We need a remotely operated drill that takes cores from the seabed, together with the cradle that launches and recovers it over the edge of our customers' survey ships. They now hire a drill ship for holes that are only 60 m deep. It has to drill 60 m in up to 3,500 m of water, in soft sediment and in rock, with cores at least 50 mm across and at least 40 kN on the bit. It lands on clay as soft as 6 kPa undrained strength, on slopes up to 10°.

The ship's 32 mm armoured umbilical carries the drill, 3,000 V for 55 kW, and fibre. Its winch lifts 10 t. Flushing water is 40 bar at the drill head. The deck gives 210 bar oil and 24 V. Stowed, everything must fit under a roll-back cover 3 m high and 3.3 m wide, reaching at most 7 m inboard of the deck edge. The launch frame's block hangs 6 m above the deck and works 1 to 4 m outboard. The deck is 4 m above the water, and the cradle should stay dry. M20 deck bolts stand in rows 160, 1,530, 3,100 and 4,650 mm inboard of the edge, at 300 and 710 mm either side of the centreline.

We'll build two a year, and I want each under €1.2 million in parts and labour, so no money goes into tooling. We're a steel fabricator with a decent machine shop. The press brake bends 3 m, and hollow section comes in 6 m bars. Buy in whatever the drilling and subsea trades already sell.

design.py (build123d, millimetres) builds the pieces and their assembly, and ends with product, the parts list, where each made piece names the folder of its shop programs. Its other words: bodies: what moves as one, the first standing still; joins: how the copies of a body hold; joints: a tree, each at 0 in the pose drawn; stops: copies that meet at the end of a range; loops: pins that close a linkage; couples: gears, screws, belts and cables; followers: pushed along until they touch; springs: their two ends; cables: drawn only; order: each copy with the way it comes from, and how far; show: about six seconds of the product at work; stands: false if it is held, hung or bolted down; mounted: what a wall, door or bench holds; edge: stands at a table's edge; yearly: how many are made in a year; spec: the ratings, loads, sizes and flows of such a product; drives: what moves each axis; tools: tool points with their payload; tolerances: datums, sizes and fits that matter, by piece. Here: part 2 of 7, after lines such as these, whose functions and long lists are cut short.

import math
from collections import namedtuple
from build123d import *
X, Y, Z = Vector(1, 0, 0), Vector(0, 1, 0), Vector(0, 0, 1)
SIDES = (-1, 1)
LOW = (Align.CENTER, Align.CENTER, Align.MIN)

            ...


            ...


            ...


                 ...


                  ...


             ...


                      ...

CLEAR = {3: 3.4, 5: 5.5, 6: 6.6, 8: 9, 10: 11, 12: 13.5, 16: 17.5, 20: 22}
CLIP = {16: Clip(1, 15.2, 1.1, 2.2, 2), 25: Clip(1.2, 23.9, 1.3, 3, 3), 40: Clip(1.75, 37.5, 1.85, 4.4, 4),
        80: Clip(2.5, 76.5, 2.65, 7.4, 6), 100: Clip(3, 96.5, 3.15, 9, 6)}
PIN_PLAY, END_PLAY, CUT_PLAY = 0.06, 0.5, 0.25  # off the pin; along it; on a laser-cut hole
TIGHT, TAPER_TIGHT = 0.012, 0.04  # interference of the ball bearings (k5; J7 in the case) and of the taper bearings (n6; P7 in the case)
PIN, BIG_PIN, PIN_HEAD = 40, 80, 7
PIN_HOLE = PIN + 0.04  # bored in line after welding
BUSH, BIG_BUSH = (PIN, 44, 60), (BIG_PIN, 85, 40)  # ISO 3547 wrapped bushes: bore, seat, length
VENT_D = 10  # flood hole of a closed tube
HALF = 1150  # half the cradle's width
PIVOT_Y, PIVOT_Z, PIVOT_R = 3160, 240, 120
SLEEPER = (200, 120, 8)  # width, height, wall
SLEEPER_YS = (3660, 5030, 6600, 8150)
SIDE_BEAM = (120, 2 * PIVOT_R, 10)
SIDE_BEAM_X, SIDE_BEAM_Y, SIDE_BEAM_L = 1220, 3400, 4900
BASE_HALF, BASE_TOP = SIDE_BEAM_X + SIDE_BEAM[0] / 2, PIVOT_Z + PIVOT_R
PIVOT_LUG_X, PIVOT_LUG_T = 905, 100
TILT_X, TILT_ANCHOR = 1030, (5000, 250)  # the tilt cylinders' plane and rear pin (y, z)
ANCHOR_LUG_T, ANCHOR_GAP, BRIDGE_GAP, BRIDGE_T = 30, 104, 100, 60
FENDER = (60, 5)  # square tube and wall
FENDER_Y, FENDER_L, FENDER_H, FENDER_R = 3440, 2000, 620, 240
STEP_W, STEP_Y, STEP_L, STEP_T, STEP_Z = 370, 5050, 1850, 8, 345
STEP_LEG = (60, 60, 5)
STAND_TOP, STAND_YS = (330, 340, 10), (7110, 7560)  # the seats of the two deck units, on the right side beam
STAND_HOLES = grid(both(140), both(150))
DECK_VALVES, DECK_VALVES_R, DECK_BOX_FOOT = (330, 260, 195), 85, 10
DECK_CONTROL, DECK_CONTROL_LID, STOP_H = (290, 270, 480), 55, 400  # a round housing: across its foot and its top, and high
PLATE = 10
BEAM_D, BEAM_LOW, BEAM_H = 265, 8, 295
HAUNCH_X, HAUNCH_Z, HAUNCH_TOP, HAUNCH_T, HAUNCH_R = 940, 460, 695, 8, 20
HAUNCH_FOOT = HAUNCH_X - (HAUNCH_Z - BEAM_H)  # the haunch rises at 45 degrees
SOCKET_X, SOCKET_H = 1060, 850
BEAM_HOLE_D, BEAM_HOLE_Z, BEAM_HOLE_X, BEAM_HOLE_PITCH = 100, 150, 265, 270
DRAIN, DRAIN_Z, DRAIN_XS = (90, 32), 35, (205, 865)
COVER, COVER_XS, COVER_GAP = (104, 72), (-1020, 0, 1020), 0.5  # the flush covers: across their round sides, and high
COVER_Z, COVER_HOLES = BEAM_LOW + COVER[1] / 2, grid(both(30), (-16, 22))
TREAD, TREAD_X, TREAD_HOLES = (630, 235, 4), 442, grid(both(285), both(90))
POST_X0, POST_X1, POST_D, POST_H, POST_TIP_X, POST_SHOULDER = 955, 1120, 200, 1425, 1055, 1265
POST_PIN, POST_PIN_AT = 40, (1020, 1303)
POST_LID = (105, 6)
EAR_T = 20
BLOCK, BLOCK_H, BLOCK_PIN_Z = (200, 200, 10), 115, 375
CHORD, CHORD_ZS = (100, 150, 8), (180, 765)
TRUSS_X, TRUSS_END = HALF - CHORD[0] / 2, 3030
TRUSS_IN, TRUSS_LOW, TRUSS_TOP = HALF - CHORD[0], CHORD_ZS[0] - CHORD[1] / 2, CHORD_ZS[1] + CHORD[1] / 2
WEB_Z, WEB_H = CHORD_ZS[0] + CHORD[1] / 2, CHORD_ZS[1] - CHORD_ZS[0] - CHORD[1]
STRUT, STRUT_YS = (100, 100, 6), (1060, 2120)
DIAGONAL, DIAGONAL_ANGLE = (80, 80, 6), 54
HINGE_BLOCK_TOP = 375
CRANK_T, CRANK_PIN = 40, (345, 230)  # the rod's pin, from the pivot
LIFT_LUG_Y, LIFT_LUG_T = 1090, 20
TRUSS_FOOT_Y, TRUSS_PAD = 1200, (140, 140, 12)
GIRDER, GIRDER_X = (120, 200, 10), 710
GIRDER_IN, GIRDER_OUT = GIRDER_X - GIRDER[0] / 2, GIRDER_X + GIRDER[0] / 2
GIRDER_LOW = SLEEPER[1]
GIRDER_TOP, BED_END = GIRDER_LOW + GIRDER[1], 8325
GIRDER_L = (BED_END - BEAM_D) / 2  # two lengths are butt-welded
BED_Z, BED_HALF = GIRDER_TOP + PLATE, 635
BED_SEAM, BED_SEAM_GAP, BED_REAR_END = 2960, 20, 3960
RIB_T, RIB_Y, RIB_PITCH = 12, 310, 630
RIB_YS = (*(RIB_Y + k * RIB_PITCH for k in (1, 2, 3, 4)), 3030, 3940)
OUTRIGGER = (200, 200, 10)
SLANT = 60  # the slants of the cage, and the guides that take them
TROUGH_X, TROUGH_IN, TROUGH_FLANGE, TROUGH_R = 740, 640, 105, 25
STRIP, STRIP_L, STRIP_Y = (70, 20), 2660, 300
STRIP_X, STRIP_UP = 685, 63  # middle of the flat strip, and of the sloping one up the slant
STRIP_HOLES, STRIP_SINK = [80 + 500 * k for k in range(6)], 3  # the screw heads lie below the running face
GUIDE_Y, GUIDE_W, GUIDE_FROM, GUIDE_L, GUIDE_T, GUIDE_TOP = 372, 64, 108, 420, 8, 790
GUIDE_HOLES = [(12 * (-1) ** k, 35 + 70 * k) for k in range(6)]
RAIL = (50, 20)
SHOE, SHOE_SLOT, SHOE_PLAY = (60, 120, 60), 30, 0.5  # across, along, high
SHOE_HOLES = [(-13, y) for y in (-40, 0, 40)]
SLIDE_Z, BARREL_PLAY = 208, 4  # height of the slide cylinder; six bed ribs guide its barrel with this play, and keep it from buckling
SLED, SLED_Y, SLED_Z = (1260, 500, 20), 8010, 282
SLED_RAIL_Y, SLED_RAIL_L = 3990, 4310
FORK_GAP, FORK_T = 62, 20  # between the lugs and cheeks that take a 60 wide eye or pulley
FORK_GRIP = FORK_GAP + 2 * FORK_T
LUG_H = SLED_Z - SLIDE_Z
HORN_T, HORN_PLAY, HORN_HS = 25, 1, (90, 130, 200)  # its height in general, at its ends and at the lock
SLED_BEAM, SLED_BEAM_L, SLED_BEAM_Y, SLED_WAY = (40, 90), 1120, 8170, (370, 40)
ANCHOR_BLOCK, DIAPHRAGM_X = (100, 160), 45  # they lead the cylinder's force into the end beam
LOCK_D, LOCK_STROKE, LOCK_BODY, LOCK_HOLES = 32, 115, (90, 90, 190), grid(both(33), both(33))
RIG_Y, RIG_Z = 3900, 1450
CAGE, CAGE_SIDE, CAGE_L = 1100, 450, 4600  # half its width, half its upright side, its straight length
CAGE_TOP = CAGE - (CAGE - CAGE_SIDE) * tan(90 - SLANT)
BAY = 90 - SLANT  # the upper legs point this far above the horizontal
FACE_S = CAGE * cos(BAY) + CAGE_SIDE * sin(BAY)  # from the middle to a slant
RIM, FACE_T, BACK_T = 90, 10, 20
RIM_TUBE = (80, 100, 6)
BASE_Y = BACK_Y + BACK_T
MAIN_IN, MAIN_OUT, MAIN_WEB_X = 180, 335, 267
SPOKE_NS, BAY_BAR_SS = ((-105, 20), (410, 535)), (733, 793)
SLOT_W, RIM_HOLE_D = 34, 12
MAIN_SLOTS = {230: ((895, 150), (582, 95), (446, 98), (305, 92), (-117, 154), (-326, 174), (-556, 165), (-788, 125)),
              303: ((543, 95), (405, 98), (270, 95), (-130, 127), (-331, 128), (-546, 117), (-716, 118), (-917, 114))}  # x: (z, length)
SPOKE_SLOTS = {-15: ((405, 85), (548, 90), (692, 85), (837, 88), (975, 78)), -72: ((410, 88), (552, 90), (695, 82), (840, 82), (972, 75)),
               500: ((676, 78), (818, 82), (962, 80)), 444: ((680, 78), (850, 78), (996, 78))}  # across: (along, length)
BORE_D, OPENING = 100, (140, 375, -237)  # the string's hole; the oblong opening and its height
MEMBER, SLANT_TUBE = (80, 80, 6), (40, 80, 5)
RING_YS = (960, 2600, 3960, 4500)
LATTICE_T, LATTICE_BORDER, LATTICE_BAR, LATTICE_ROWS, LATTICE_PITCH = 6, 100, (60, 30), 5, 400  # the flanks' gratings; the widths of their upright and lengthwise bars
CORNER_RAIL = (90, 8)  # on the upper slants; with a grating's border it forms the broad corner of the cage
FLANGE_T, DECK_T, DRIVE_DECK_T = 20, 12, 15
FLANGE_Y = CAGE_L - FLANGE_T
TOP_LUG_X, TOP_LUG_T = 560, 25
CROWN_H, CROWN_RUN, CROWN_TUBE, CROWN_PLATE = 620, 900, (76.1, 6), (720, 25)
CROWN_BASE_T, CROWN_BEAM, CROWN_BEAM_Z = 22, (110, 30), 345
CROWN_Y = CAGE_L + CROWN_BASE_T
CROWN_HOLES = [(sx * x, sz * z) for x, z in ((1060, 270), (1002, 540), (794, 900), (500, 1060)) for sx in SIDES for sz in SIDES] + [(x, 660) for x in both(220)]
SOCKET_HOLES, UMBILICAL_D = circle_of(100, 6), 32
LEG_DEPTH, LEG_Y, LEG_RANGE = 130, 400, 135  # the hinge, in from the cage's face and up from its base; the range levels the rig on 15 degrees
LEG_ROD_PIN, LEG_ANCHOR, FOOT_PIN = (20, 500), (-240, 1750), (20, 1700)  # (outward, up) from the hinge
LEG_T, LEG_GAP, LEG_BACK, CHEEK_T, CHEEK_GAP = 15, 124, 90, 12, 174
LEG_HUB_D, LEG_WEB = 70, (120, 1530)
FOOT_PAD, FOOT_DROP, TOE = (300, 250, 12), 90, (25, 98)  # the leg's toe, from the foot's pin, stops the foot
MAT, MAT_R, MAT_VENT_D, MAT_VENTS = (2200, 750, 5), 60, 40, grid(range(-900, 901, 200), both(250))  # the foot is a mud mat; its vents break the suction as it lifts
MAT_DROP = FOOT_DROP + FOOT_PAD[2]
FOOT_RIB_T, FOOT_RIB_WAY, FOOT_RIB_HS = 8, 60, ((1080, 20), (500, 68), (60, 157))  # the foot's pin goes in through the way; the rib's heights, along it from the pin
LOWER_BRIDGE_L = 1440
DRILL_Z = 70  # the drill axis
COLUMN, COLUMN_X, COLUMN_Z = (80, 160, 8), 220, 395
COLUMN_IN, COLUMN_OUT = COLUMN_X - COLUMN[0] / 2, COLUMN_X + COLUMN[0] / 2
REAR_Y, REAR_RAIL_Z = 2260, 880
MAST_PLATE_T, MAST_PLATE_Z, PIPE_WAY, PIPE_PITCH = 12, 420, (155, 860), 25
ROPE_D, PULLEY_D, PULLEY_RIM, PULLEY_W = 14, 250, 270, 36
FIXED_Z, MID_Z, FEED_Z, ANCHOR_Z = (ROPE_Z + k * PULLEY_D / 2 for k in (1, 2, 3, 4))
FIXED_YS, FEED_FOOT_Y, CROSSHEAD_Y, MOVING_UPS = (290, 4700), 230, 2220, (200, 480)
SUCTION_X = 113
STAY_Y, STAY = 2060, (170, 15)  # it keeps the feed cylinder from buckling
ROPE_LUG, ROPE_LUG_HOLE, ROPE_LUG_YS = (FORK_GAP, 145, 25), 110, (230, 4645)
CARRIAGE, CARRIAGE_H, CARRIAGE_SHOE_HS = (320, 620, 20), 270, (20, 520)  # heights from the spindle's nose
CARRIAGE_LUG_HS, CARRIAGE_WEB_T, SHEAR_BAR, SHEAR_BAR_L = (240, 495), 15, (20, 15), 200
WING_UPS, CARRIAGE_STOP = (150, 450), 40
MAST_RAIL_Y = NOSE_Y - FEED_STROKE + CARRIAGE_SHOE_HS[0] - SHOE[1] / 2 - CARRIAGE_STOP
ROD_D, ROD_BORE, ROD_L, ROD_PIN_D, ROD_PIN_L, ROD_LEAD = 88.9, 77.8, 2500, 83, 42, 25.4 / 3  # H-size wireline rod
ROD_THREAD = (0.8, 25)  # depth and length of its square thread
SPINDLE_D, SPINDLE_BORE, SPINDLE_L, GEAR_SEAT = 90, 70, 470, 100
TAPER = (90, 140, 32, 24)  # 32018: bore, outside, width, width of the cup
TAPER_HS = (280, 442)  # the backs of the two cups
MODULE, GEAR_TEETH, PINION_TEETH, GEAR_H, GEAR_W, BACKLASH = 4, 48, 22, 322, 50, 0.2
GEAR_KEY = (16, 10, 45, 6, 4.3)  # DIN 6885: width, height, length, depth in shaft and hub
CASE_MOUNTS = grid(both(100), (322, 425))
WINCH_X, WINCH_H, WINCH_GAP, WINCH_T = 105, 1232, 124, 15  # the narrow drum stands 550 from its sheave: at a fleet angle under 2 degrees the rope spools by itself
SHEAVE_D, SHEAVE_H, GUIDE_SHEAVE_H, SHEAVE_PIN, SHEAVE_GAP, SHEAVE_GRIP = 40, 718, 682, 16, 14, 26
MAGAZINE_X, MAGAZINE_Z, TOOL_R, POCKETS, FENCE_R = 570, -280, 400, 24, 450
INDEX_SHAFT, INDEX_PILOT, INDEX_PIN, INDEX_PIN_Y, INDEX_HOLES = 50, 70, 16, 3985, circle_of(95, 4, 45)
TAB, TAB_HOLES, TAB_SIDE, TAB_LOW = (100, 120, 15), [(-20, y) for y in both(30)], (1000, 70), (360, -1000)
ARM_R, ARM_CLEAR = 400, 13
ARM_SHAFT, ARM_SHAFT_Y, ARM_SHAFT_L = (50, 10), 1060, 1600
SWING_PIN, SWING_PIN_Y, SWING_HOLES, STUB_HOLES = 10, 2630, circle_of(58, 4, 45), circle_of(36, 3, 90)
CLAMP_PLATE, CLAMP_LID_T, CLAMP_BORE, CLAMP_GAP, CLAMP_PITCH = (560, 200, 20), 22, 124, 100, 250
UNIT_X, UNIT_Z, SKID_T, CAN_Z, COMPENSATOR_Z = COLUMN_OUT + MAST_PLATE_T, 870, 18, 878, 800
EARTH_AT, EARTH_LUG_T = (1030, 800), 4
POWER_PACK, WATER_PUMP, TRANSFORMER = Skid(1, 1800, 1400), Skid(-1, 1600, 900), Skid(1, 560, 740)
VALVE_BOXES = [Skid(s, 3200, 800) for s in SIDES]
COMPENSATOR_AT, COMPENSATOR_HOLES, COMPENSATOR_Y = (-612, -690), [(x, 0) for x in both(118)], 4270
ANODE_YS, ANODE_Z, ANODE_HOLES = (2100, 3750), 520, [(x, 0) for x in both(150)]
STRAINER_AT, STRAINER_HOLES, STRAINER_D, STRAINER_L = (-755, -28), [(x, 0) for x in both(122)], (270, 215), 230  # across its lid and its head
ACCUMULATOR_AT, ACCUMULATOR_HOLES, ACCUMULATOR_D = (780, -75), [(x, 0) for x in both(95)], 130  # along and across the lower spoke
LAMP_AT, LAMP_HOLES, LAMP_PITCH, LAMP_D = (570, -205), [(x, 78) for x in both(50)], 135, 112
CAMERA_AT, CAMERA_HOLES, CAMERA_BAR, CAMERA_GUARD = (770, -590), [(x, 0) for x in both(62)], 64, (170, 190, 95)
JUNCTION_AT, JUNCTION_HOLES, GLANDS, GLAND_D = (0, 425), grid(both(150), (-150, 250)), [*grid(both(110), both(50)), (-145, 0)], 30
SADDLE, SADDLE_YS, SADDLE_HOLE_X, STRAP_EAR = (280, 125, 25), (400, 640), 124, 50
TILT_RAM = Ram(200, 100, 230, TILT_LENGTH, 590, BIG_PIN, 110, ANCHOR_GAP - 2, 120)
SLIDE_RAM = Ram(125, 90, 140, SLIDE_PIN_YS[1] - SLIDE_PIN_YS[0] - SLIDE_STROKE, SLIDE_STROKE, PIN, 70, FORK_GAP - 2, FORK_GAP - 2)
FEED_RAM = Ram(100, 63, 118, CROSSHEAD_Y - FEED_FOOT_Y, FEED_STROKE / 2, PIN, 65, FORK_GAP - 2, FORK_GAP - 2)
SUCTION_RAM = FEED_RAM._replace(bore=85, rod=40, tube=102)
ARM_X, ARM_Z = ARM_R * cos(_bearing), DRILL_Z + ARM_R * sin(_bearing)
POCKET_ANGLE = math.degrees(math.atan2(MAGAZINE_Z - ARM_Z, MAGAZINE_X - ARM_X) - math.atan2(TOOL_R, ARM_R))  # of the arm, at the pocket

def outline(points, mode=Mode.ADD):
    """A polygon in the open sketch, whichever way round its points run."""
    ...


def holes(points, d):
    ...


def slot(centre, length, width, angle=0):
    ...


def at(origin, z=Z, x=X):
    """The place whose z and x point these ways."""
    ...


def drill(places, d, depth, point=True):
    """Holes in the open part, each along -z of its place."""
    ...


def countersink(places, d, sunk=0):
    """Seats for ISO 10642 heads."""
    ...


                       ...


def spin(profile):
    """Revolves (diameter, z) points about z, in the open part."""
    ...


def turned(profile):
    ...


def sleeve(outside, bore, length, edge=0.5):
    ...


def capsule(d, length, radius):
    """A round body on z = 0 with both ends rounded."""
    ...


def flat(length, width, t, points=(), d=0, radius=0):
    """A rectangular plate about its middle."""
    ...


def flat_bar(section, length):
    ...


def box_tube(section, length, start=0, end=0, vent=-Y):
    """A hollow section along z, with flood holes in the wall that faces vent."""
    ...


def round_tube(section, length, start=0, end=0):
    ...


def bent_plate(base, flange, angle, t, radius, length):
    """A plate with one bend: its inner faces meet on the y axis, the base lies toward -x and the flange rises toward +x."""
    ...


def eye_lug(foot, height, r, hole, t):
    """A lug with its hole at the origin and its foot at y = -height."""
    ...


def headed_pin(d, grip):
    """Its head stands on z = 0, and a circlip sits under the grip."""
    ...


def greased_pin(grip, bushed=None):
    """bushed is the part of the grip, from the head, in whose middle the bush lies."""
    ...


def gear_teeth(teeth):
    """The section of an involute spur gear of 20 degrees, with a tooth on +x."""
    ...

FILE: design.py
def make_base_nose():
    with BuildPart() as nose:
        with BuildSketch():
            Circle(PIVOT_R)
            Rectangle(SIDE_BEAM_Y - PIVOT_Y, 2 * PIVOT_R, align=(Align.MIN, Align.CENTER))
            holes([(0, 0)], BIG_PIN)
        extrude(amount=SIDE_BEAM[0])
    return nose.part


def make_pivot_lug():
    heel = SLEEPER_YS[0] + SLEEPER[0] / 2 - PIVOT_Y - 20
    with BuildPart() as lug:
        with BuildSketch():
            Circle(PIVOT_R)
            outline([(0, -PIVOT_R), (heel, -PIVOT_R), (heel, -20), polar(PIVOT_R, 76)])
            holes([(0, 0)], BIG_PIN)
        extrude(amount=PIVOT_LUG_T)
    return lug.part


def make_anchor_lug():
    r, low = 90, SLEEPER[1] - TILT_ANCHOR[1]
    with BuildPart() as lug:
        with BuildSketch():
            Circle(r)
            outline([(-55, low), (BRIDGE_GAP, low), (BRIDGE_GAP, BASE_TOP - TILT_ANCHOR[1]), polar(r, 100), polar(r, 195)])
            holes([(0, 0)], BIG_PIN)
        extrude(amount=ANCHOR_LUG_T)
    return lug.part


def make_fender():
    size, wall = FENDER
    with BuildPart() as fender:
        with BuildLine(Plane.XZ) as path:
            FilletPolyline((0, 0), (0, FENDER_H), (FENDER_L, FENDER_H), (FENDER_L, 0), radius=FENDER_R)
        with BuildSketch():
            RectangleRounded(size, size, 1.5 * wall)
            RectangleRounded(size - 2 * wall, size - 2 * wall, wall / 2, mode=Mode.SUBTRACT)
        sweep(path=path.line)
    return fender.part


def make_step():
    return flat(STEP_W, STEP_L, STEP_T, radius=10)


def make_step_leg():
    return box_tube(STEP_LEG, STEP_Z - STEP_T)


def make_stand_top():
    return flat(*STAND_TOP, STAND_HOLES, 10, radius=20)


def deck_foot():
    return flat(*STAND_TOP[:2], DECK_BOX_FOOT, STAND_HOLES, CLEAR[10], 20)


def make_deck_valve_box():
    """A rounded hood with louvres and a handle; the filter's bowl stands out at its inboard corner."""
    w, d, h = DECK_VALVES
    with BuildPart() as box:
        with BuildSketch():
            RectangleRounded(w, d, DECK_VALVES_R)
        extrude(amount=h)
        fillet(box.edges().group_by(Axis.Z)[-1], 55)
        add(deck_foot())
        with BuildSketch(Plane.XY.offset(h - 70)):
            RectangleRounded(w + 10, d + 10, DECK_VALVES_R + 5)
        extrude(amount=8)  # the lid's rim
        with BuildSketch(Plane.XZ.offset(d / 2)):
            with Locations((0, 50), (0, 85)):
                SlotOverall(150, 16)
        extrude(amount=-6, mode=Mode.SUBTRACT)
        with BuildSketch(Plane.XZ):
            with Locations((30, h - 5)):
                SlotOverall(150, 70)
                SlotOverall(126, 46, mode=Mode.SUBTRACT)
        extrude(amount=10, both=True)
        with Locations(at((35 - w / 2, 0, h - 5), -Y)):
            add(capsule(110, 135, 35))
    return box.part


def make_deck_control_box():
    foot, top, h = DECK_CONTROL
    with BuildPart() as box:
        spin([(0, 0), (foot, 0), (foot, h / 3), (top, h - 12), (top + 10, h - 12), (top + 10, h), (top, h), (top, h + DECK_CONTROL_LID), (0, h + DECK_CONTROL_LID)])
        fillet(box.edges().filter_by(GeomType.CIRCLE).sort_by(Axis.Z)[-1], DECK_CONTROL_LID - 5)
        add(deck_foot())
        with Locations(at((0, 0, STOP_H), Y)):
            Cylinder(32, foot / 2 + 5, align=LOW)  # the stop button's boss
    return box.part


def make_stop_button():
    return turned([(0, 0), (60, 0), (60, 3), (28, 3), (28, 22), (40, 22), (40, 30), (30, 35), (0, 35)])


# ================================================================ cradle
def beam_outline(top):
    foot = HAUNCH_FOOT + top - BEAM_H
    right = [(HALF, BEAM_LOW), (HALF, SOCKET_H), (SOCKET_X, SOCKET_H), (HAUNCH_X, HAUNCH_TOP), (HAUNCH_X, HAUNCH_Z), (foot, top)]
    return right + mirrored(right)


def cover_outline(gap=0):
    with BuildSketch(mode=Mode.PRIVATE) as cover:
        Circle(COVER[0] / 2 + gap)
        Rectangle(2 * COVER[0], COVER[1] + 2 * gap, mode=Mode.INTERSECT)
    return cover.sketch


def make_beam_face():
    with BuildPart() as face:
        with BuildSketch():
            outline(beam_outline(BEAM_H))
            holes([(s * (BEAM_HOLE_X + k * BEAM_HOLE_PITCH), BEAM_HOLE_Z) for s in SIDES for k in range(3)], BEAM_HOLE_D)
            for s, x in grid(SIDES, DRAIN_XS):
                slot((s * x, DRAIN_Z), *DRAIN)
            with Locations(*[(x, COVER_Z) for x in COVER_XS]):
                add(cover_outline(COVER_GAP), mode=Mode.SUBTRACT)
        extrude(amount=PLATE)
    return face.part


def make_beam_back():
    with BuildPart() as back:
        with BuildSketch():
            outline(beam_outline(GIRDER_TOP))
        extrude(amount=PLATE)
    return back.part


def make_beam_floor():
    return flat(2 * (HALF - PLATE), BEAM_D - 2 * PLATE, PLATE)


def make_diaphragm():
    return flat(BEAM_D - 2 * PLATE, BEAM_H - BEAM_LOW - 2 * PLATE, PLATE)


def make_anchor_block():
    return flat(*ANCHOR_BLOCK, RIB_Y - RIB_T / 2 - BEAM_D)


def make_beam_side():
    return flat(BEAM_D - 2 * PLATE, SOCKET_H - BEAM_LOW, PLATE)


def make_beam_top():
    return flat(2 * HAUNCH_FOOT, BEAM_D - 2 * PLATE, PLATE, [(s * TREAD_X + x, y) for s in SIDES for x, y in TREAD_HOLES], 8)


def make_haunch():
    return bent_plate((HAUNCH_Z - BEAM_H) / sin(45), HAUNCH_TOP - HAUNCH_Z, 45, HAUNCH_T, HAUNCH_R, BEAM_D - 2 * PLATE)


def make_beam_cover():
    """It is let into the beam's face."""
    with BuildPart() as cover:
        extrude(cover_outline(), PLATE)
        drill(on_top(COVER_HOLES, PLATE), CLEAR[6], PLATE, point=False)
        countersink(on_top(COVER_HOLES, PLATE), 6)
    return cover.part


def make_cover_seat():
    """Behind the middle cover; the posts back the outer two"""
    with BuildPart() as seat:
        with BuildSketch():
            with Locations((0, PLATE - COVER[1] / 2)):
                Rectangle(2 * DIAPHRAGM_X, COVER[1], align=(Align.CENTER, Align.MIN))
            holes(COVER_HOLES, 6)
        extrude(amount=PLATE)
    return seat.part


def make_tread_plate():
    return flat(*TREAD, TREAD_HOLES, CLEAR[8], radius=6)


POST_FOOT = BEAM_LOW + PLATE


def make_post_cheek():
    with BuildPart() as cheek:
        with BuildSketch():
            outline([(x - POST_X0, z) for x, z in ((POST_X0, POST_FOOT), (POST_X1, POST_FOOT), (POST_X1, POST_H), (POST_TIP_X, POST_H), (POST_X0, POST_SHOULDER))])
            holes([(POST_PIN_AT[0] - POST_X0, POST_PIN_AT[1])], POST_PIN + CUT_PLAY)
            holes(turned_about((COVER_XS[2] - POST_X0, COVER_Z), 0, COVER_HOLES), 6)
        extrude(amount=PLATE)
    return cheek.part


def make_post_outer():
    return flat(POST_D - 2 * PLATE, POST_H - POST_FOOT, PLATE)


def make_post_inner():
    return flat(POST_D - 2 * PLATE, POST_SHOULDER - POST_FOOT, PLATE)


def make_post_lid():
    return flat(POST_LID[0], POST_D - 2 * PLATE, POST_LID[1], [(22, 0)], 30)


def make_post_pin():
    with BuildPart() as pin:
        Cylinder(POST_PIN / 2, POST_D + 4, align=LOW)
    return pin.part


def make_post_eye():
    return eye_lug(both(22), 24, 18, 14, PLATE)


def make_ear():
    with BuildPart() as ear:
        with BuildSketch() as plan:
            outline([(x - HALF, y) for x, y in ((SOCKET_X, PLATE), (SOCKET_X, -15), (1180, -80), (1222, -80), (1222, 40), (HALF, BEAM_D), (POST_X1, BEAM_D), (POST_X1, PLATE))])
            fillet(plan.vertices().group_by(Axis.X)[-1], 25)
        extrude(amount=EAR_T)
    return ear.part


def make_block():
    with BuildPart() as block:
        add(box_tube(BLOCK, BLOCK_H, vent=None))
        drill([at((0, BLOCK[1] / 2, BLOCK_PIN_Z - BEAM_H), Y)], POST_PIN + CUT_PLAY, BLOCK[1], point=False)
    return block.part


def make_block_lid():
    inside = BLOCK[0] - 2 * BLOCK[2] - CUT_PLAY
    return flat(inside, inside, POST_LID[1], [(0, 0)], 20, radius=8)


def make_chord():
    return box_tube(CHORD, TRUSS_END - BEAM_D)


def make_strut():
    return box_tube(STRUT, WEB_H)


def make_diagonal():
    return box_tube(DIAGONAL, WEB_H / cos(DIAGONAL_ANGLE), DIAGONAL_ANGLE, DIAGONAL_ANGLE, vent=X)


def make_end_post():
    return box_tube(CHORD, TRUSS_TOP - HINGE_BLOCK_TOP)


def make_end_post_cap():
    return flat(CHORD[0] - 2 * CHORD[2] - CUT_PLAY, CHORD[1] - 2 * CHORD[2] - CUT_PLAY, POST_LID[1], radius=6)


def make_hinge_block():
    front, low, top = TRUSS_END - PIVOT_Y, TRUSS_LOW - PIVOT_Z, HINGE_BLOCK_TOP - PIVOT_Z
    with BuildPart() as block:
        with BuildSketch() as side:
            outline([(front, low), (PIVOT_R, low), (PIVOT_R, top), (front, top)])
            fillet(side.vertices().group_by(Axis.X)[-1], 90)
            holes([(0, 0)], BIG_BUSH[1])
        extrude(amount=CHORD[0])
    return block.part


def make_crank():
    with BuildPart() as crank:
        with BuildSketch() as side:
            outline([(-120, -130), (95, -130), (140, 10), (240, 95), (380, 115), (435, 180), (435, 330), (365, 470), (130, 590), (-120, 590)])
            fillet(side.vertices().filter_by(lambda v: v.X > 0), 80)
            holes([(0, 0), CRANK_PIN], BIG_BUSH[1])
        extrude(amount=CRANK_T)
    return crank.part


def make_lift_lug():
    eye = (35, 10)  # from the chord's upper outer corner
    with BuildPart() as lug:
        with BuildSketch():
            with Locations(eye):
                Circle(52)
            outline([(-95, 0), (0, 0), (0, -120), (22, -120), (84, -7), (35, 10), (17, 58.7)])
            outline([(-100, 0), (0, 0), (0, -130), (-100, -130)], Mode.SUBTRACT)
            holes([(eye[0] + 4, eye[1])], 52)
        extrude(amount=LIFT_LUG_T)
    return lug.part


def make_truss_foot():
    return box_tube(STRUT, TRUSS_LOW - TRUSS_PAD[2] - BEAM_LOW)


def make_truss_pad():
    return flat(*TRUSS_PAD, radius=10)


def make_girder():
    return box_tube(GIRDER, GIRDER_L)


def make_outrigger():
    return box_tube(OUTRIGGER, TRUSS_IN - GIRDER_OUT)


def make_bed_rib(passage=True):
    with BuildPart() as rib:
        with BuildSketch():
            Rectangle(2 * GIRDER_IN, GIRDER[1], align=(Align.CENTER, Align.MIN))
            if passage:
                holes([(0, SLIDE_Z - GIRDER_LOW)], SLIDE_RAM.tube + BARREL_PLAY)
            holes([(x, GIRDER[1] / 2) for x in (-470, -250, 250, 470)], 90)
        extrude(amount=RIB_T)
    return rib.part


def make_anchor_rib():
    return make_bed_rib(passage=False)


def bed_plate(start, end, rows):
    with BuildPart() as plate:
        with BuildSketch():
            Rectangle(2 * BED_HALF, end - start, align=(Align.CENTER, Align.MIN))
            for y in rows:
                for k in range(-3, 4):
                    slot((170 * k, y - start), 110, RIB_T - 2)  # slot welds to the ribs
        extrude(amount=PLATE)
    return plate.part


def make_bed_plate():
    return bed_plate(BEAM_D - PLATE, BED_SEAM, (RIB_Y, *RIB_YS[:3]))


def make_rear_bed_plate():
    return bed_plate(BED_SEAM + BED_SEAM_GAP, BED_REAR_END, ())


def make_trough():
    with BuildPart() as trough:
        add(bent_plate(TROUGH_X - TROUGH_IN, TROUGH_FLANGE, SLANT, PLATE, TROUGH_R, STRIP_L))
        for seat in (Pos(STRIP_X - TROUGH_X, 0, 0), Rot(0, -SLANT, 0) * Pos(STRIP_UP, 0, 0)):
            drill([seat * Pos(0, y - STRIP_L / 2, 0) for y in STRIP_HOLES], 8, PLATE, point=False)
    return trough.part


def wear_strip(width, length, points):
    """It lies along y on z = 0."""
    with BuildPart() as strip:
        Box(width, length, STRIP[1], align=(Align.CENTER, Align.MIN, Align.MIN))
        drill(on_top(points, STRIP[1]), CLEAR[8], STRIP[1], point=False)
        countersink(on_top(points, STRIP[1]), 8, STRIP_SINK)
    return strip.part


def make_bed_strip():
    return wear_strip(STRIP[0], STRIP_L, [(0, y) for y in STRIP_HOLES])


def make_guide_strip():
    return wear_strip(GUIDE_W - 4, GUIDE_L, GUIDE_HOLES)


def make_guide_flange():
    return flat(GUIDE_W, GUIDE_L, PLATE, [(x, y - GUIDE_L / 2) for x, y in GUIDE_HOLES], 8)


def make_guide_rib():
    def slope(z): return TROUGH_X + PLATE / sin(SLANT) + (z - BED_Z) / tan(SLANT) - GIRDER_OUT
    with BuildPart() as rib:
        with BuildSketch():
            width = TRUSS_IN - GIRDER_OUT
            outline([(0, GIRDER_LOW), (width, GIRDER_LOW), (width, GUIDE_TOP), (slope(GUIDE_TOP), GUIDE_TOP), (0, BED_Z - slope(BED_Z) * tan(SLANT))])
        extrude(amount=GUIDE_T)
    return rib.part


# ================================================================ slide
def make_sled_rail():
    return flat_bar(RAIL, SLED_RAIL_L)


def make_shoe():
    """It stands on z = 0, and its slot opens toward +x."""
    with BuildPart() as shoe:
        Box(*SHOE, align=LOW)
        with Locations((SHOE[0] / 2, 0, SHOE[2] / 2)):
            Box(2 * (SHOE_SLOT + SHOE_PLAY), SHOE[1], RAIL[1] + 2 * SHOE_PLAY, mode=Mode.SUBTRACT)
        drill(on_top(SHOE_HOLES, SHOE[2]), CLEAR[12], SHOE[2], point=False)
    return shoe.part


def shoe_seats(edge, ys):
    """Shoes on a plate's z = 0, with their slots on the rails whose edges lie at +-edge."""
    return [Pos(s * edge, y, 0) * Rot(0, 0, 90 - 90 * s) for s in SIDES for y in ys]


def shoe_holes(seats):
    return [tuple((seat * Pos(x, y, 0)).position)[:2] for seat in seats for x, y in SHOE_HOLES]


SLED_SHOES = shoe_seats(GIRDER_IN - RAIL[0], both(SLED[1] / 2 - 65))
CARRIAGE_SHOES = shoe_seats(COLUMN_IN - RAIL[0], [h - CARRIAGE_H for h in CARRIAGE_SHOE_HS])
LOCK_Z = RIG_Z - CAGE + MEMBER[0] + 1 + LOCK_D / 2


def make_sled():
    with BuildPart() as sled:
        with BuildSketch():
            RectangleRounded(*SLED[:2], 15)
            holes(shoe_holes(SLED_SHOES), 12)
            holes([(x, SLED_WAY[1]) for x in both(SLED_WAY[0])], 100)
        extrude(amount=SLED[2])
    return sled.part


def make_sled_beam():
    return flat_bar(SLED_BEAM, SLED_BEAM_L)


def make_ram_lug():
    return eye_lug(both(60), LUG_H, 48, PIN_HOLE, FORK_T)


def make_horn():
    """Its origin is the lock bolt's hole; its ends guide the cage's lower members sideways."""
    foot, end, (low, guide, top) = SLED_Z + SLED[2] - LOCK_Z, CAGE_TOP - MEMBER[0] - HORN_PLAY, HORN_HS
    right = [(x, foot + h) for x, h in ((end - 15, 0), (end - 15, 35), (end, 50), (end, low), (end - 25, guide), (end - 70, guide), (end - 110, low), (120, low), (65, top))]
    with BuildPart() as horn:
        with BuildSketch() as face:
            outline(right + mirrored(right))
            fillet(face.vertices().group_by(Axis.Y)[-1], 20)
            holes([(0, 0)], LOCK_D + 1)
            holes(LOCK_HOLES, 10)
        extrude(amount=HORN_T)
    return horn.part


# ================================================================ cage
def octagon(inset=0):
    side, top = CAGE_SIDE - inset * tan(BAY / 2), CAGE_TOP - inset * tan(SLANT / 2)
    right = [(top, inset - CAGE), (CAGE - inset, -side), (CAGE - inset, side), (top, CAGE - inset)]
    return right + mirrored(right)


def bay(s, n):
    """A point s out along the upper right leg's bay, and n across it."""
    return s * cos(BAY) - n * sin(BAY), s * sin(BAY) + n * cos(BAY)


def bay_at_x(x, n): return x, (n + x * sin(BAY)) / cos(BAY)
def rim_at_z(z): return (FACE_S - RIM - abs(z) * sin(BAY)) / cos(BAY), z


def base_windows(back):
    """The windows of the base frame, between its rim, main beams, spokes and bars."""
    (n0, n1), (n2, n3) = SPOKE_NS
    (s0, s1), edge, rim_s, x0 = BAY_BAR_SS, CAGE - RIM, FACE_S - RIM, MAIN_OUT
    right = [[bay_at_x(272, n3), bay_at_x(565, n3), (565, edge + 10), (272, edge + 10)],
             [bay_at_x(x0, n1), bay(s0, n1), bay(s0, n2), bay_at_x(x0, n2)],
             [bay(s1, n1), bay(rim_s, n1), bay(rim_s, n2), bay(s1, n2)],
             [(x0, 0), (edge, 0), (edge, 426), bay(rim_s, n0), bay_at_x(x0, n0)],
             [(x0, -575), (575, -785), (x0, -785)],
             [(x0, -840), rim_at_z(-840), rim_at_z(-edge), (x0, -edge)]]
    spans = [(x0, MAGAZINE_X - 70), (MAGAZINE_X + 70, edge)] if back else [(x0, edge)]
    right += [[(a, -392), (b, -392), (b, -55), (a, -55)] for a, b in spans]
    if back:  # a bar carries the camera
        inner, outer = ([(CAMERA_AT[0] + (z - CAMERA_AT[1]) / tan(SLANT) + side / sin(SLANT), z) for z in (-448, -785)] for side in both(CAMERA_BAR / 2))
        right += [[(x0, -448), *inner, (x0, -518)], [*outer, rim_at_z(-785), rim_at_z(-448)]]
    else:
        right += [[(x0, -448), rim_at_z(-448), rim_at_z(-785), (640, -785), (x0, -518)]]
    middle = [(762, edge + 10), (-650, -490), (-859, -718), (-edge, -918)] if back else [(762, edge + 10), (243, 700), (-650, 180), (-859, -718), (-edge, -918)]
    return right + [mirrored(w) for w in right] + [[(-MAIN_IN, a), (MAIN_IN, a), (MAIN_IN, b), (-MAIN_IN, b)] for a, b in middle]


def turned_about(centre, angle, points):
    return [(centre[0] + x * cos(angle) - y * sin(angle), centre[1] + x * sin(angle) + y * cos(angle)) for x, y in points]


def make_base_face():
    with BuildSketch() as slots:
        for x, row in MAIN_SLOTS.items():
            for z, length in row:
                with Locations((x, z)):
                    SlotOverall(length, SLOT_W, rotation=90)
        for n, row in SPOKE_SLOTS.items():
            for along_, length in row:
                with Locations(bay(along_, n)):
                    SlotOverall(length, SLOT_W - 6, rotation=BAY)
        mirror(about=Plane.YZ)
    with BuildPart() as face:
        with BuildSketch():
            outline(octagon())
            for window in base_windows(back=False):
                outline(window, Mode.SUBTRACT)
            add(slots.sketch, mode=Mode.SUBTRACT)
            corners = [Vector(p) for p in octagon(RIM / 2)]
            sides = [(a, b - a, round((b - a).length / 110)) for a, b in zip(corners, corners[1:] + corners[:1])]
            holes([a + side * ((k + 0.5) / count) for a, side, count in sides for k in range(count)], RIM_HOLE_D)
        extrude(amount=FACE_T)
    return face.part


def make_centre_plate():
    with BuildPart() as plate:
        with BuildSketch():
            outline([(x, z) for x, z in ((-205, -490), (205, -490), (205, 200), (-205, 200))])
            holes([(0, DRILL_Z)], BORE_D)
            with Locations((0, OPENING[2])):
                RectangleRounded(*OPENING[:2], 10, mode=Mode.SUBTRACT)
        extrude(amount=FACE_T)
    return plate.part


def make_base_back():
    with BuildPart() as back:
        with BuildSketch():
            outline(octagon())
            for window in base_windows(back=True):
                outline(window, Mode.SUBTRACT)
            holes([(0, DRILL_Z)], CLAMP_BORE)
            with Locations((0, OPENING[2])):
                RectangleRounded(*OPENING[:2], 10, mode=Mode.SUBTRACT)
            holes(turned_about(COMPENSATOR_AT, 0, COMPENSATOR_HOLES), 12)
            holes(turned_about(LAMP_AT, 0, LAMP_HOLES) + turned_about(JUNCTION_AT, 0, JUNCTION_HOLES) + turned_about(STRAINER_AT, 0, STRAINER_HOLES), 8)
            holes([(s * x, z) for s in SIDES for x, z in turned_about(bay(*ACCUMULATOR_AT), BAY, ACCUMULATOR_HOLES)], 8)
            holes([(s * x, z) for s in SIDES for x, z in turned_about(CAMERA_AT, SLANT, CAMERA_HOLES)], 8)
            holes(turned_about(JUNCTION_AT, 0, GLANDS) + [(s * CAMERA_AT[0], CAMERA_AT[1]) for s in SIDES], GLAND_D)
        extrude(amount=BACK_T)
    return back.part


def rim_length(k):
    corners = octagon(RIM_TUBE[0] / 2)
    return math.dist(corners[k], corners[k + 1])


def make_rim_side():
    return box_tube(RIM_TUBE, rim_length(1), -BAY / 2, BAY / 2, vent=-X)


def make_rim_slant():
    return box_tube(RIM_TUBE, rim_length(2), -BAY / 2, SLANT / 2, vent=-X)


def make_rim_top():
    return box_tube(RIM_TUBE, rim_length(3), -SLANT / 2, SLANT / 2, vent=-X)


WEB = (RIM_TUBE[1], PLATE)
MAIN_WEB_L, CROSS_WEB_L, SHORT_WEB_L = 2 * (CAGE - RIM_TUBE[0]), CAGE - RIM_TUBE[0] - MAIN_WEB_X - PLATE / 2, 480


def make_main_web(): return flat_bar(WEB, MAIN_WEB_L)
def make_cross_web(): return flat_bar(WEB, CROSS_WEB_L)
def make_short_web(): return flat_bar(WEB, SHORT_WEB_L)


def make_member():
    return box_tube(MEMBER, FLANGE_Y - BASE_Y)


RING_SIDE_L, RING_TOP_L = 2 * (CAGE_SIDE - MEMBER[0]), 2 * (CAGE_TOP - MEMBER[0])


def make_ring_side(): return box_tube(MEMBER, RING_SIDE_L)
def make_ring_top(): return box_tube(MEMBER, RING_TOP_L)


def make_ring_slant():
    return box_tube(SLANT_TUBE, (CAGE - SLANT_TUBE[0] - CAGE_SIDE) / cos(BAY), -BAY, SLANT, vent=-X)


def make_upper_bridge():
    """It closes the second ring behind a folded foot, and holds the leg's cheeks."""
    return box_tube(SLANT_TUBE, (CAGE - CAGE_SIDE - MEMBER[0] / 2) / cos(BAY), SLANT, -BAY, vent=-X)


def make_lower_bridge():
    return box_tube(MEMBER, LOWER_BRIDGE_L)


def lattice(start):
    """It runs from start to the top flange; each bay between two rings is divided evenly."""
    upright_bar, long_bar = LATTICE_BAR
    row = (2 * (CAGE_SIDE - LATTICE_BORDER) + long_bar) / LATTICE_ROWS
    bays = zip((BASE_Y + upright_bar, *(y + MEMBER[0] for y in RING_YS)), RING_YS)
    with BuildPart() as grating:
        with BuildSketch():
            outline([(start, -CAGE_SIDE), (FLANGE_Y, -CAGE_SIDE), (FLANGE_Y, CAGE_SIDE), (start, CAGE_SIDE)])
            for near, far in (b for b in bays if b[0] > start):
                count = round((far - near) / LATTICE_PITCH)
                pitch = (far - near + upright_bar) / count
                with Locations(((near + far) / 2, 0)), GridLocations(pitch, row, count, LATTICE_ROWS):
                    Rectangle(pitch - upright_bar, row - long_bar, mode=Mode.SUBTRACT)
        extrude(amount=LATTICE_T)
    return grating.part


def make_left_lattice(): return lattice(RING_YS[0])
def make_right_lattice(): return lattice(BASE_Y)
def make_corner_rail(): return flat_bar(CORNER_RAIL, CAGE_L)


def make_top_lug():
    return eye_lug(both(55), 48, 42, 36, TOP_LUG_T)

def make_fence_deck():
    """The right-hand deck, whose round opening fences the tools in; the left one is the same plate turned over."""
    inner, member, foot = CHEEK_GAP / 2 + CHEEK_T, CAGE - MEMBER[0], CAGE_TOP - MEMBER[0]
    column = COLUMN_Z - COLUMN[1] / 2
    with BuildPart() as deck:
        with BuildSketch():
            outline([(inner, -780), (400, -960), (foot, -member), (CAGE_TOP + 40, -member), (CAGE - 10, -CAGE_SIDE - 1), (member - 1, -CAGE_SIDE - 1), (member - 1, -RING_SIDE_L / 2 + 1),
                     (CAGE - 10, -RING_SIDE_L / 2 + 1), (CAGE - 10, 200), (850, 240), (520, 345), (COLUMN_OUT + 1, 345), (COLUMN_OUT + 1, column), (COLUMN_IN, column), (COLUMN_IN, -60), (85, -150), (85, -630), (inner, -645)])
            holes([(MAGAZINE_X, MAGAZINE_Z)], 2 * FENCE_R)
            gate = [polar(ARM_R + s * 54, POCKET_ANGLE + a) for s, a in ((-1, 3), (1, 3), (1, -12), (1, -24), (-1, -24), (-1, -12))]
            outline([(ARM_X + x, ARM_Z + z) for x, z in gate], Mode.SUBTRACT)
            holes([(ARM_X, ARM_Z)], ARM_SHAFT[0] + CUT_PLAY)
            holes(turned_about((ARM_X, ARM_Z), 0, SWING_HOLES + STUB_HOLES), 8)
            holes([(900, 130), (330, -790), (620, -880)], 110)  # hose and cable ways
        extrude(amount=DECK_T)
    return deck.part


def make_deck_tab():
    return flat(*TAB, TAB_HOLES, 12, 10)


DRIVE_DECK_HOLES = [(s * x, z) for s in SIDES for x, z in turned_about(TAB_SIDE, 0, TAB_HOLES) + turned_about(TAB_LOW, -90, TAB_HOLES)]


def make_drive_deck():
    low, side = octagon(MEMBER[0] + 8)[:2]
    right = [(150, -880), (150, low[1]), low, side, (side[0], 130), (900, 130), (800, 30), (300, 30), (170, -180)]
    with BuildPart() as deck:
        with BuildSketch():
            outline(right + mirrored(right))
            for s in SIDES:
                centre = (s * MAGAZINE_X, MAGAZINE_Z)
                holes([centre], INDEX_PILOT + CUT_PLAY)
                holes(turned_about(centre, 0, INDEX_HOLES), 12)
                holes([(s * 500, -700)], 380)
                holes([(s * 850, -200)], 200)
            holes([(0, -520)], 460)
            holes(DRIVE_DECK_HOLES, CLEAR[12])
        extrude(amount=DRIVE_DECK_T)
    return deck.part


def make_top_flange():
    inside = octagon(MEMBER[0] - 1)
    window = [*inside[:3], (COLUMN_OUT + 60, 600), (COLUMN_OUT + 60, 305), (COLUMN_IN - 5, 305), (COLUMN_IN - 5, inside[3][1])]
    with BuildPart() as flange:
        with BuildSketch():
            outline(octagon())
            outline(window + mirrored(window), Mode.SUBTRACT)
            holes(CROWN_HOLES, 16)
            for s in SIDES:
                holes([(s * 560, 800)], 300)
        extrude(amount=FLANGE_T)
    return flange.part


def make_crown_base():
    window = [*octagon(190)[:3], (COLUMN_OUT + 60, 600), (COLUMN_OUT + 60, 305)]
    with BuildPart() as base:
        with BuildSketch():
            outline(octagon())
            outline(window + mirrored(window), Mode.SUBTRACT)
            slot((0, MID_Z), 620, FORK_GAP, 90)
            holes(CROWN_HOLES, CLEAR[16])
            for s in SIDES:
                holes([(s * 520, 770)], 240)
        extrude(amount=CROWN_BASE_T)
    return base.part


def make_crown_beam():
    """It leads the upper pulley's load to the mast."""
    return flat_bar(CROWN_BEAM, 2 * COLUMN_OUT)


CROWN_ANGLE = round(math.degrees(math.atan2(CROWN_RUN, CROWN_H)))


def make_crown_tube():
    with BuildPart() as tube:
        length = CROWN_H / cos(CROWN_ANGLE)
        add(round_tube(CROWN_TUBE, length, CROWN_ANGLE, CROWN_ANGLE))
        drill([at((CROWN_TUBE[0] / 2, 0, length / 2), X, Y)], VENT_D, 2 * CROWN_TUBE[1], point=False)
    return tube.part


def make_crown_plate():
    with BuildPart() as plate:
        with BuildSketch():
            RegularPolygon(CROWN_PLATE[0] / 2 + 30, 8, major_radius=False, rotation=22.5)
            holes([(0, 0)], 80)
            holes(SOCKET_HOLES, 16)
        extrude(amount=CROWN_PLATE[1])
    return plate.part


def make_umbilical_socket():
    """The armour wires are potted in its cone."""
    with BuildPart() as socket:
        spin([(74, -6), (77, -6), (79, -5), (79, 0), (238, 0), (240, 1), (240, 23), (238, 24), (130, 24), (100, 150), (70, 150), (70, 189), (68, 190), (UMBILICAL_D + 8, 190), (UMBILICAL_D + 8, 140)])
        drill(on_top(SOCKET_HOLES, 24), CLEAR[16], 24, point=False)
    return socket.part


def make_bend_limiter():
    return turned([(68, 0), (100, 0), (100, 50), (50, 190), (UMBILICAL_D + 1, 190), (UMBILICAL_D + 1, 40), (68, 40)])


# ================================================================ legs
def make_leg_cheek():
    out, inner, foot, top = LEG_DEPTH - 22, -315, BASE_Y - LEG_Y, RING_YS[1] - LEG_Y
    with BuildPart() as cheek:
        with BuildSketch():
            outline([(inner, foot), (out, foot), (out, top), (-40, top), (inner, LEG_ANCHOR[1] + 80)])
            holes([(0, 0), LEG_ANCHOR], PIN_HOLE)
            for y in (330, 800, 1270):
                slot((-105, y), 380, 230, 90)
            holes([(-40, 1780)], 150)
        extrude(amount=CHEEK_T)
    return cheek.part


def make_leg_plate():
    x, y = FOOT_PIN
    with BuildPart() as plate:
        with BuildSketch():
            Circle(70)
            outline([polar(70, -10), (LEG_BACK, 110), (LEG_BACK, y - 60), (x + TOE[0], y + TOE[1]), (x - 55, y + 40), (-115, LEG_ROD_PIN[1]), polar(70, 185)])
            holes([(0, 0)], LEG_HUB_D + CUT_PLAY)
            holes([LEG_ROD_PIN, FOOT_PIN], PIN_HOLE)
            for centre, width in (((-10, 780), 70), ((0, 1040), 60), ((10, 1300), 50)):
                slot(centre, 180, width, 90)
        extrude(amount=LEG_T)
    return plate.part


def make_leg_web():
    return flat(LEG_GAP, LEG_WEB[1] - LEG_WEB[0], PLATE)


def make_leg_hub():
    return sleeve(LEG_HUB_D, BUSH[1], CHEEK_GAP - 1, 1)


def make_foot():
    return flat(*MAT, MAT_VENTS, MAT_VENT_D, MAT_R)


def make_foot_pad():
    """It leads the lugs' load to the ribs."""
    return flat(*FOOT_PAD)


def make_foot_rib():
    """Its origin lies on the foot's pin."""
    right = [(x, h - MAT_DROP) for x, h in ((FOOT_RIB_HS[0][0], 0), *FOOT_RIB_HS)]
    with BuildPart() as rib:
        with BuildSketch():
            outline(right + mirrored(right))
            holes([(0, 0)], FOOT_RIB_WAY)
        extrude(amount=FOOT_RIB_T)
    return rib.part


def make_foot_lug():
    return eye_lug(both(90), FOOT_DROP, 48, PIN_HOLE, FORK_T)


# ================================================================ mast and feed
def skid_holes(skid):
    return grid(both(skid.length / 2 - 25), both(70))


def make_mast_column(): return box_tube(COLUMN, FLANGE_Y - BASE_Y)
def make_rear_column(): return box_tube(MEMBER, FLANGE_Y - REAR_Y)
def make_mast_rail(): return flat_bar(RAIL, FLANGE_Y - MAST_RAIL_Y)
def make_rear_rail(): return flat_bar(RAIL, FLANGE_Y - REAR_Y)
def make_carriage_stop(): return flat_bar(RAIL, CARRIAGE_STOP)


def mast_plate(side):
    """It braces the mast, and carries the power units of its side."""
    skids = [s for s in (POWER_PACK, WATER_PUMP, TRANSFORMER, *VALVE_BOXES) if s.side == side]
    with BuildPart() as plate:
        with BuildSketch():
            outline([(BASE_Y, MAST_PLATE_Z), (FLANGE_Y, MAST_PLATE_Z), (FLANGE_Y, CAGE - MEMBER[0]), (BASE_Y, CAGE - MEMBER[0])])
            for k in range(7):
                slot((900 + 520 * k, 640), 400, 130)
            slot(PIPE_WAY, 80, 22, 90)
            for skid in skids:
                holes(turned_about((skid.y, UNIT_Z), 0, skid_holes(skid)), 12)
            holes(turned_about((COMPENSATOR_Y, COMPENSATOR_Z), 0, COMPENSATOR_HOLES), 12)
            holes([p for y in ANODE_YS for p in turned_about((y, ANODE_Z), 0, ANODE_HOLES)], 10)
            if side < 0:
                holes(grid(SADDLE_YS, [CAN_Z + x for x in both(SADDLE_HOLE_X)]), 12)
                holes([(FEED_FOOT_Y, FEED_Z), (FIXED_YS[0], FIXED_Z)], 60)  # the pins go in through these
            else:
                holes([EARTH_AT], 10)
        extrude(amount=MAST_PLATE_T)
    return plate.part


def make_left_mast_plate(): return mast_plate(-1)
def make_right_mast_plate(): return mast_plate(1)


def make_barrel_stay():
    with BuildPart() as stay:
        with BuildSketch():
            Rectangle(2 * COLUMN_OUT, STAY[0])
            holes([(0, 0), (SUCTION_X, 0)], FEED_RAM.tube + 2)
        extrude(amount=STAY[1])
    return stay.part


def make_foot_cheek():
    with BuildPart() as cheek:
        with BuildSketch():
            outline([(BASE_Y, 330), (BASE_Y, CAGE - 30), (FEED_FOOT_Y + 55, CAGE - 60), (FEED_FOOT_Y + 55, MID_Z + 40), (FIXED_YS[0] + 60, FIXED_Z + 40), (FIXED_YS[0] + 60, FIXED_Z - 40), (BASE_Y + 40, 330)])
            holes([(FEED_FOOT_Y, FEED_Z), (FIXED_YS[0], FIXED_Z)], PIN_HOLE)
            slot(PIPE_WAY, 80, 22, 90)
        extrude(amount=FORK_T)
    return cheek.part


def make_top_cheek():
    y, front = FIXED_YS[1] - CROWN_Y, CROWN_BEAM_Z + CROWN_BEAM[1] / 2
    with BuildPart() as cheek:
        with BuildSketch():
            outline([(0, front), (0, CAGE - 50), (70, CAGE - 50), (y + 60, FIXED_Z + 80), (y + 60, FIXED_Z - 50), (CROWN_BEAM[0], front)])
            holes([(y, FIXED_Z)], PIN_HOLE)
        extrude(amount=FORK_T)
    return cheek.part


def make_crosshead_cheek():
    with BuildPart() as cheek:
        with BuildSketch():
            with Locations((MOVING_UPS[1] / 2, 0)):
                SlotCenterToCenter(MOVING_UPS[1], 110)
            holes([(y, 0) for y in (0, *MOVING_UPS)], PIN_HOLE)
        extrude(amount=FORK_T)
    return cheek.part


WING = (COLUMN_IN - RAIL[0] + SHOE[0] / 2 - FORK_GRIP / 2, WING_UPS[1] - WING_UPS[0] + SHOE[1] + 10, 20)


def make_crosshead_wing():
    return flat(*WING, [(WING[0] / 2 - SHOE[0] / 2 + x, y + up) for up in both((WING_UPS[1] - WING_UPS[0]) / 2) for x, y in SHOE_HOLES], 12)


def make_pulley():
    """Its groove takes the rope at the pitch diameter."""
    bore, hub, w, rim, groove = BUSH[1], BUSH[2] / 2, PULLEY_W / 2, PULLEY_RIM, ROPE_D / 2 + 0.5
    with BuildPart() as pulley:
        half = [(bore, hub - 1), (bore + 2, hub), (78, hub), (80, hub - 1), (80, w), (rim - 2, w), (rim, w - 1)]
        spin([(d, -z) for d, z in half] + half[::-1])
        with BuildSketch(Plane.XZ):
            with Locations((PULLEY_D / 2 + 0.5, 0)):
                Circle(groove)
                Rectangle(20, 2 * groove, align=(Align.MIN, Align.CENTER))
        revolve(axis=Axis.Z, mode=Mode.SUBTRACT)
    return pulley.part


def make_rope_lug():
    """Its origin is its hole; the long end lies toward +y."""
    with BuildPart() as lug:
        with BuildSketch():
            with Locations((0, ROPE_LUG_HOLE - ROPE_LUG[1] / 2)):
                Rectangle(*ROPE_LUG[:2])
            holes([(0, 0)], CLEAR[20])
        extrude(amount=ROPE_LUG[2])
    return lug.part


SPACER_L = SUCTION_X - SUCTION_RAM.eye_w / 2 - FORK_GRIP / 2 - 0.5
FEED_GRIP = SUCTION_X + SUCTION_RAM.eye_w / 2 + FORK_GRIP / 2


def make_pin_spacer():
    return sleeve(60, PIN + 0.2, SPACER_L)


def make_carriage():
    with BuildPart() as carriage:
        with BuildSketch():
            RectangleRounded(*CARRIAGE[:2], 10)
            holes(shoe_holes(CARRIAGE_SHOES), 12)
            holes([(y, h - CARRIAGE_H) for y, h in CASE_MOUNTS], CLEAR[16])
        extrude(amount=CARRIAGE[2])
    return carriage.part


def make_carriage_web():
    """The rope lugs lie between two of these; x is the height in the head."""
    (low, top), h = (CARRIAGE_H + v for v in both(CARRIAGE[1] / 2)), ROPE_LUG[1]
    with BuildPart() as web:
        with BuildSketch():
            outline([(low + 15, 0), (top - 15, 0), (top - 15, h - 30), (top - 45, h), (CARRIAGE_LUG_HS[0] - 20, h), (low + 15, 40)])
        extrude(amount=CARRIAGE_WEB_T)
    return web.part


def make_shear_bar():
    """Two of them pass the feed's thrust to the gear case, and spare its screws."""
    return flat_bar(SHEAR_BAR, SHEAR_BAR_L)


PIVOT_GRIP, ANCHOR_GRIP = BASE_HALF - PIVOT_LUG_X, ANCHOR_GAP + 2 * ANCHOR_LUG_T
CHEEK_GRIP, LEG_GRIP, WINCH_GRIP = CHEEK_GAP + 2 * CHEEK_T, LEG_GAP + 2 * LEG_T, WINCH_GAP + 2 * WINCH_T


def make_pivot_pin(): return headed_pin(BIG_PIN, PIVOT_GRIP)
def make_anchor_pin(): return headed_pin(BIG_PIN, ANCHOR_GRIP)
def make_crank_pin(): return headed_pin(BIG_PIN, TILT_RAM.eye_w)
def make_fork_pin(): return greased_pin(FORK_GRIP)
def make_feed_pin(): return greased_pin(FEED_GRIP, FORK_GRIP)
def make_cheek_pin(): return greased_pin(CHEEK_GRIP)
def make_leg_pin(): return greased_pin(LEG_GRIP)
def make_sheave_pin(): return headed_pin(SHEAVE_PIN, SHEAVE_GRIP)


# ================================================================ power head: z along the spindle from its nose, x toward the mast
KEY_H = GEAR_H + GEAR_W / 2


def make_spindle():
    low, top, clip = TAPER_HS[0] + TAPER[2], TAPER_HS[1] - TAPER[2], CLIP[GEAR_SEAT]
    groove, seat = GEAR_H + GEAR_W + 0.1, SPINDLE_D + TAPER_TIGHT
    depth, threaded = ROD_THREAD
    relief = ROD_PIN_D - 2 * depth - 0.4
    with BuildPart() as spindle:
        spin([(SPINDLE_BORE + 4, 0), (ROD_PIN_D - 3, 0), (ROD_PIN_D, 1.5), (ROD_PIN_D, threaded), (relief, threaded), (relief, ROD_PIN_L), (ROD_D, ROD_PIN_L), (ROD_D, 240), (SPINDLE_D, 242),
              (SPINDLE_D, TAPER_HS[0] - 2), (seat, TAPER_HS[0]), (seat, low), (110, low), (110, GEAR_H),
              (GEAR_SEAT, GEAR_H), (GEAR_SEAT, groove), (clip.groove, groove), (clip.groove, groove + clip.slot), (GEAR_SEAT, groove + clip.slot), (GEAR_SEAT, top - 1), (GEAR_SEAT - 2, top), (seat, top),
              (seat, TAPER_HS[1]), (SPINDLE_D, TAPER_HS[1] + 2), (SPINDLE_D, SPINDLE_L - 2.5), (SPINDLE_D - 2, SPINDLE_L), (SPINDLE_BORE + 2, SPINDLE_L), (SPINDLE_BORE, SPINDLE_L - 1), (SPINDLE_BORE, 4)])
        with BuildSketch(Plane((0, GEAR_SEAT / 2, KEY_H), x_dir=Z, z_dir=Y)):
            SlotOverall(GEAR_KEY[2], GEAR_KEY[0])
        extrude(amount=-GEAR_KEY[3], mode=Mode.SUBTRACT)
        with BuildSketch(Plane.XZ):  # the pin of an H-size wireline rod
            with Locations((ROD_PIN_D / 2, 0)):
                Rectangle(2 * depth, round(ROD_LEAD / 2, 1), align=(Align.CENTER, Align.MAX))
        turn = sweep(path=Edge.make_helix(ROD_LEAD, ROD_LEAD, ROD_PIN_D / 2), is_frenet=True, mode=Mode.PRIVATE)
        for k in range(-1, 4):
            add(turn.moved(Pos(0, 0, k * ROD_LEAD)), mode=Mode.SUBTRACT)
    return spindle.part


def make_spindle_gear():
    with BuildPart() as gear:
        extrude(gear_teeth(GEAR_TEETH), GEAR_W, Z)
        with BuildSketch():
            Circle(GEAR_SEAT / 2 + 0.01)
            Rectangle(GEAR_SEAT / 2 + GEAR_KEY[4], GEAR_KEY[0], align=(Align.MIN, Align.CENTER))
        extrude(amount=GEAR_W, mode=Mode.SUBTRACT)
    return gear.part


PINION_TOP, PINION_SOCKET, PINION_FACE = 464, 56, (GEAR_H - 3, GEAR_W + 6)
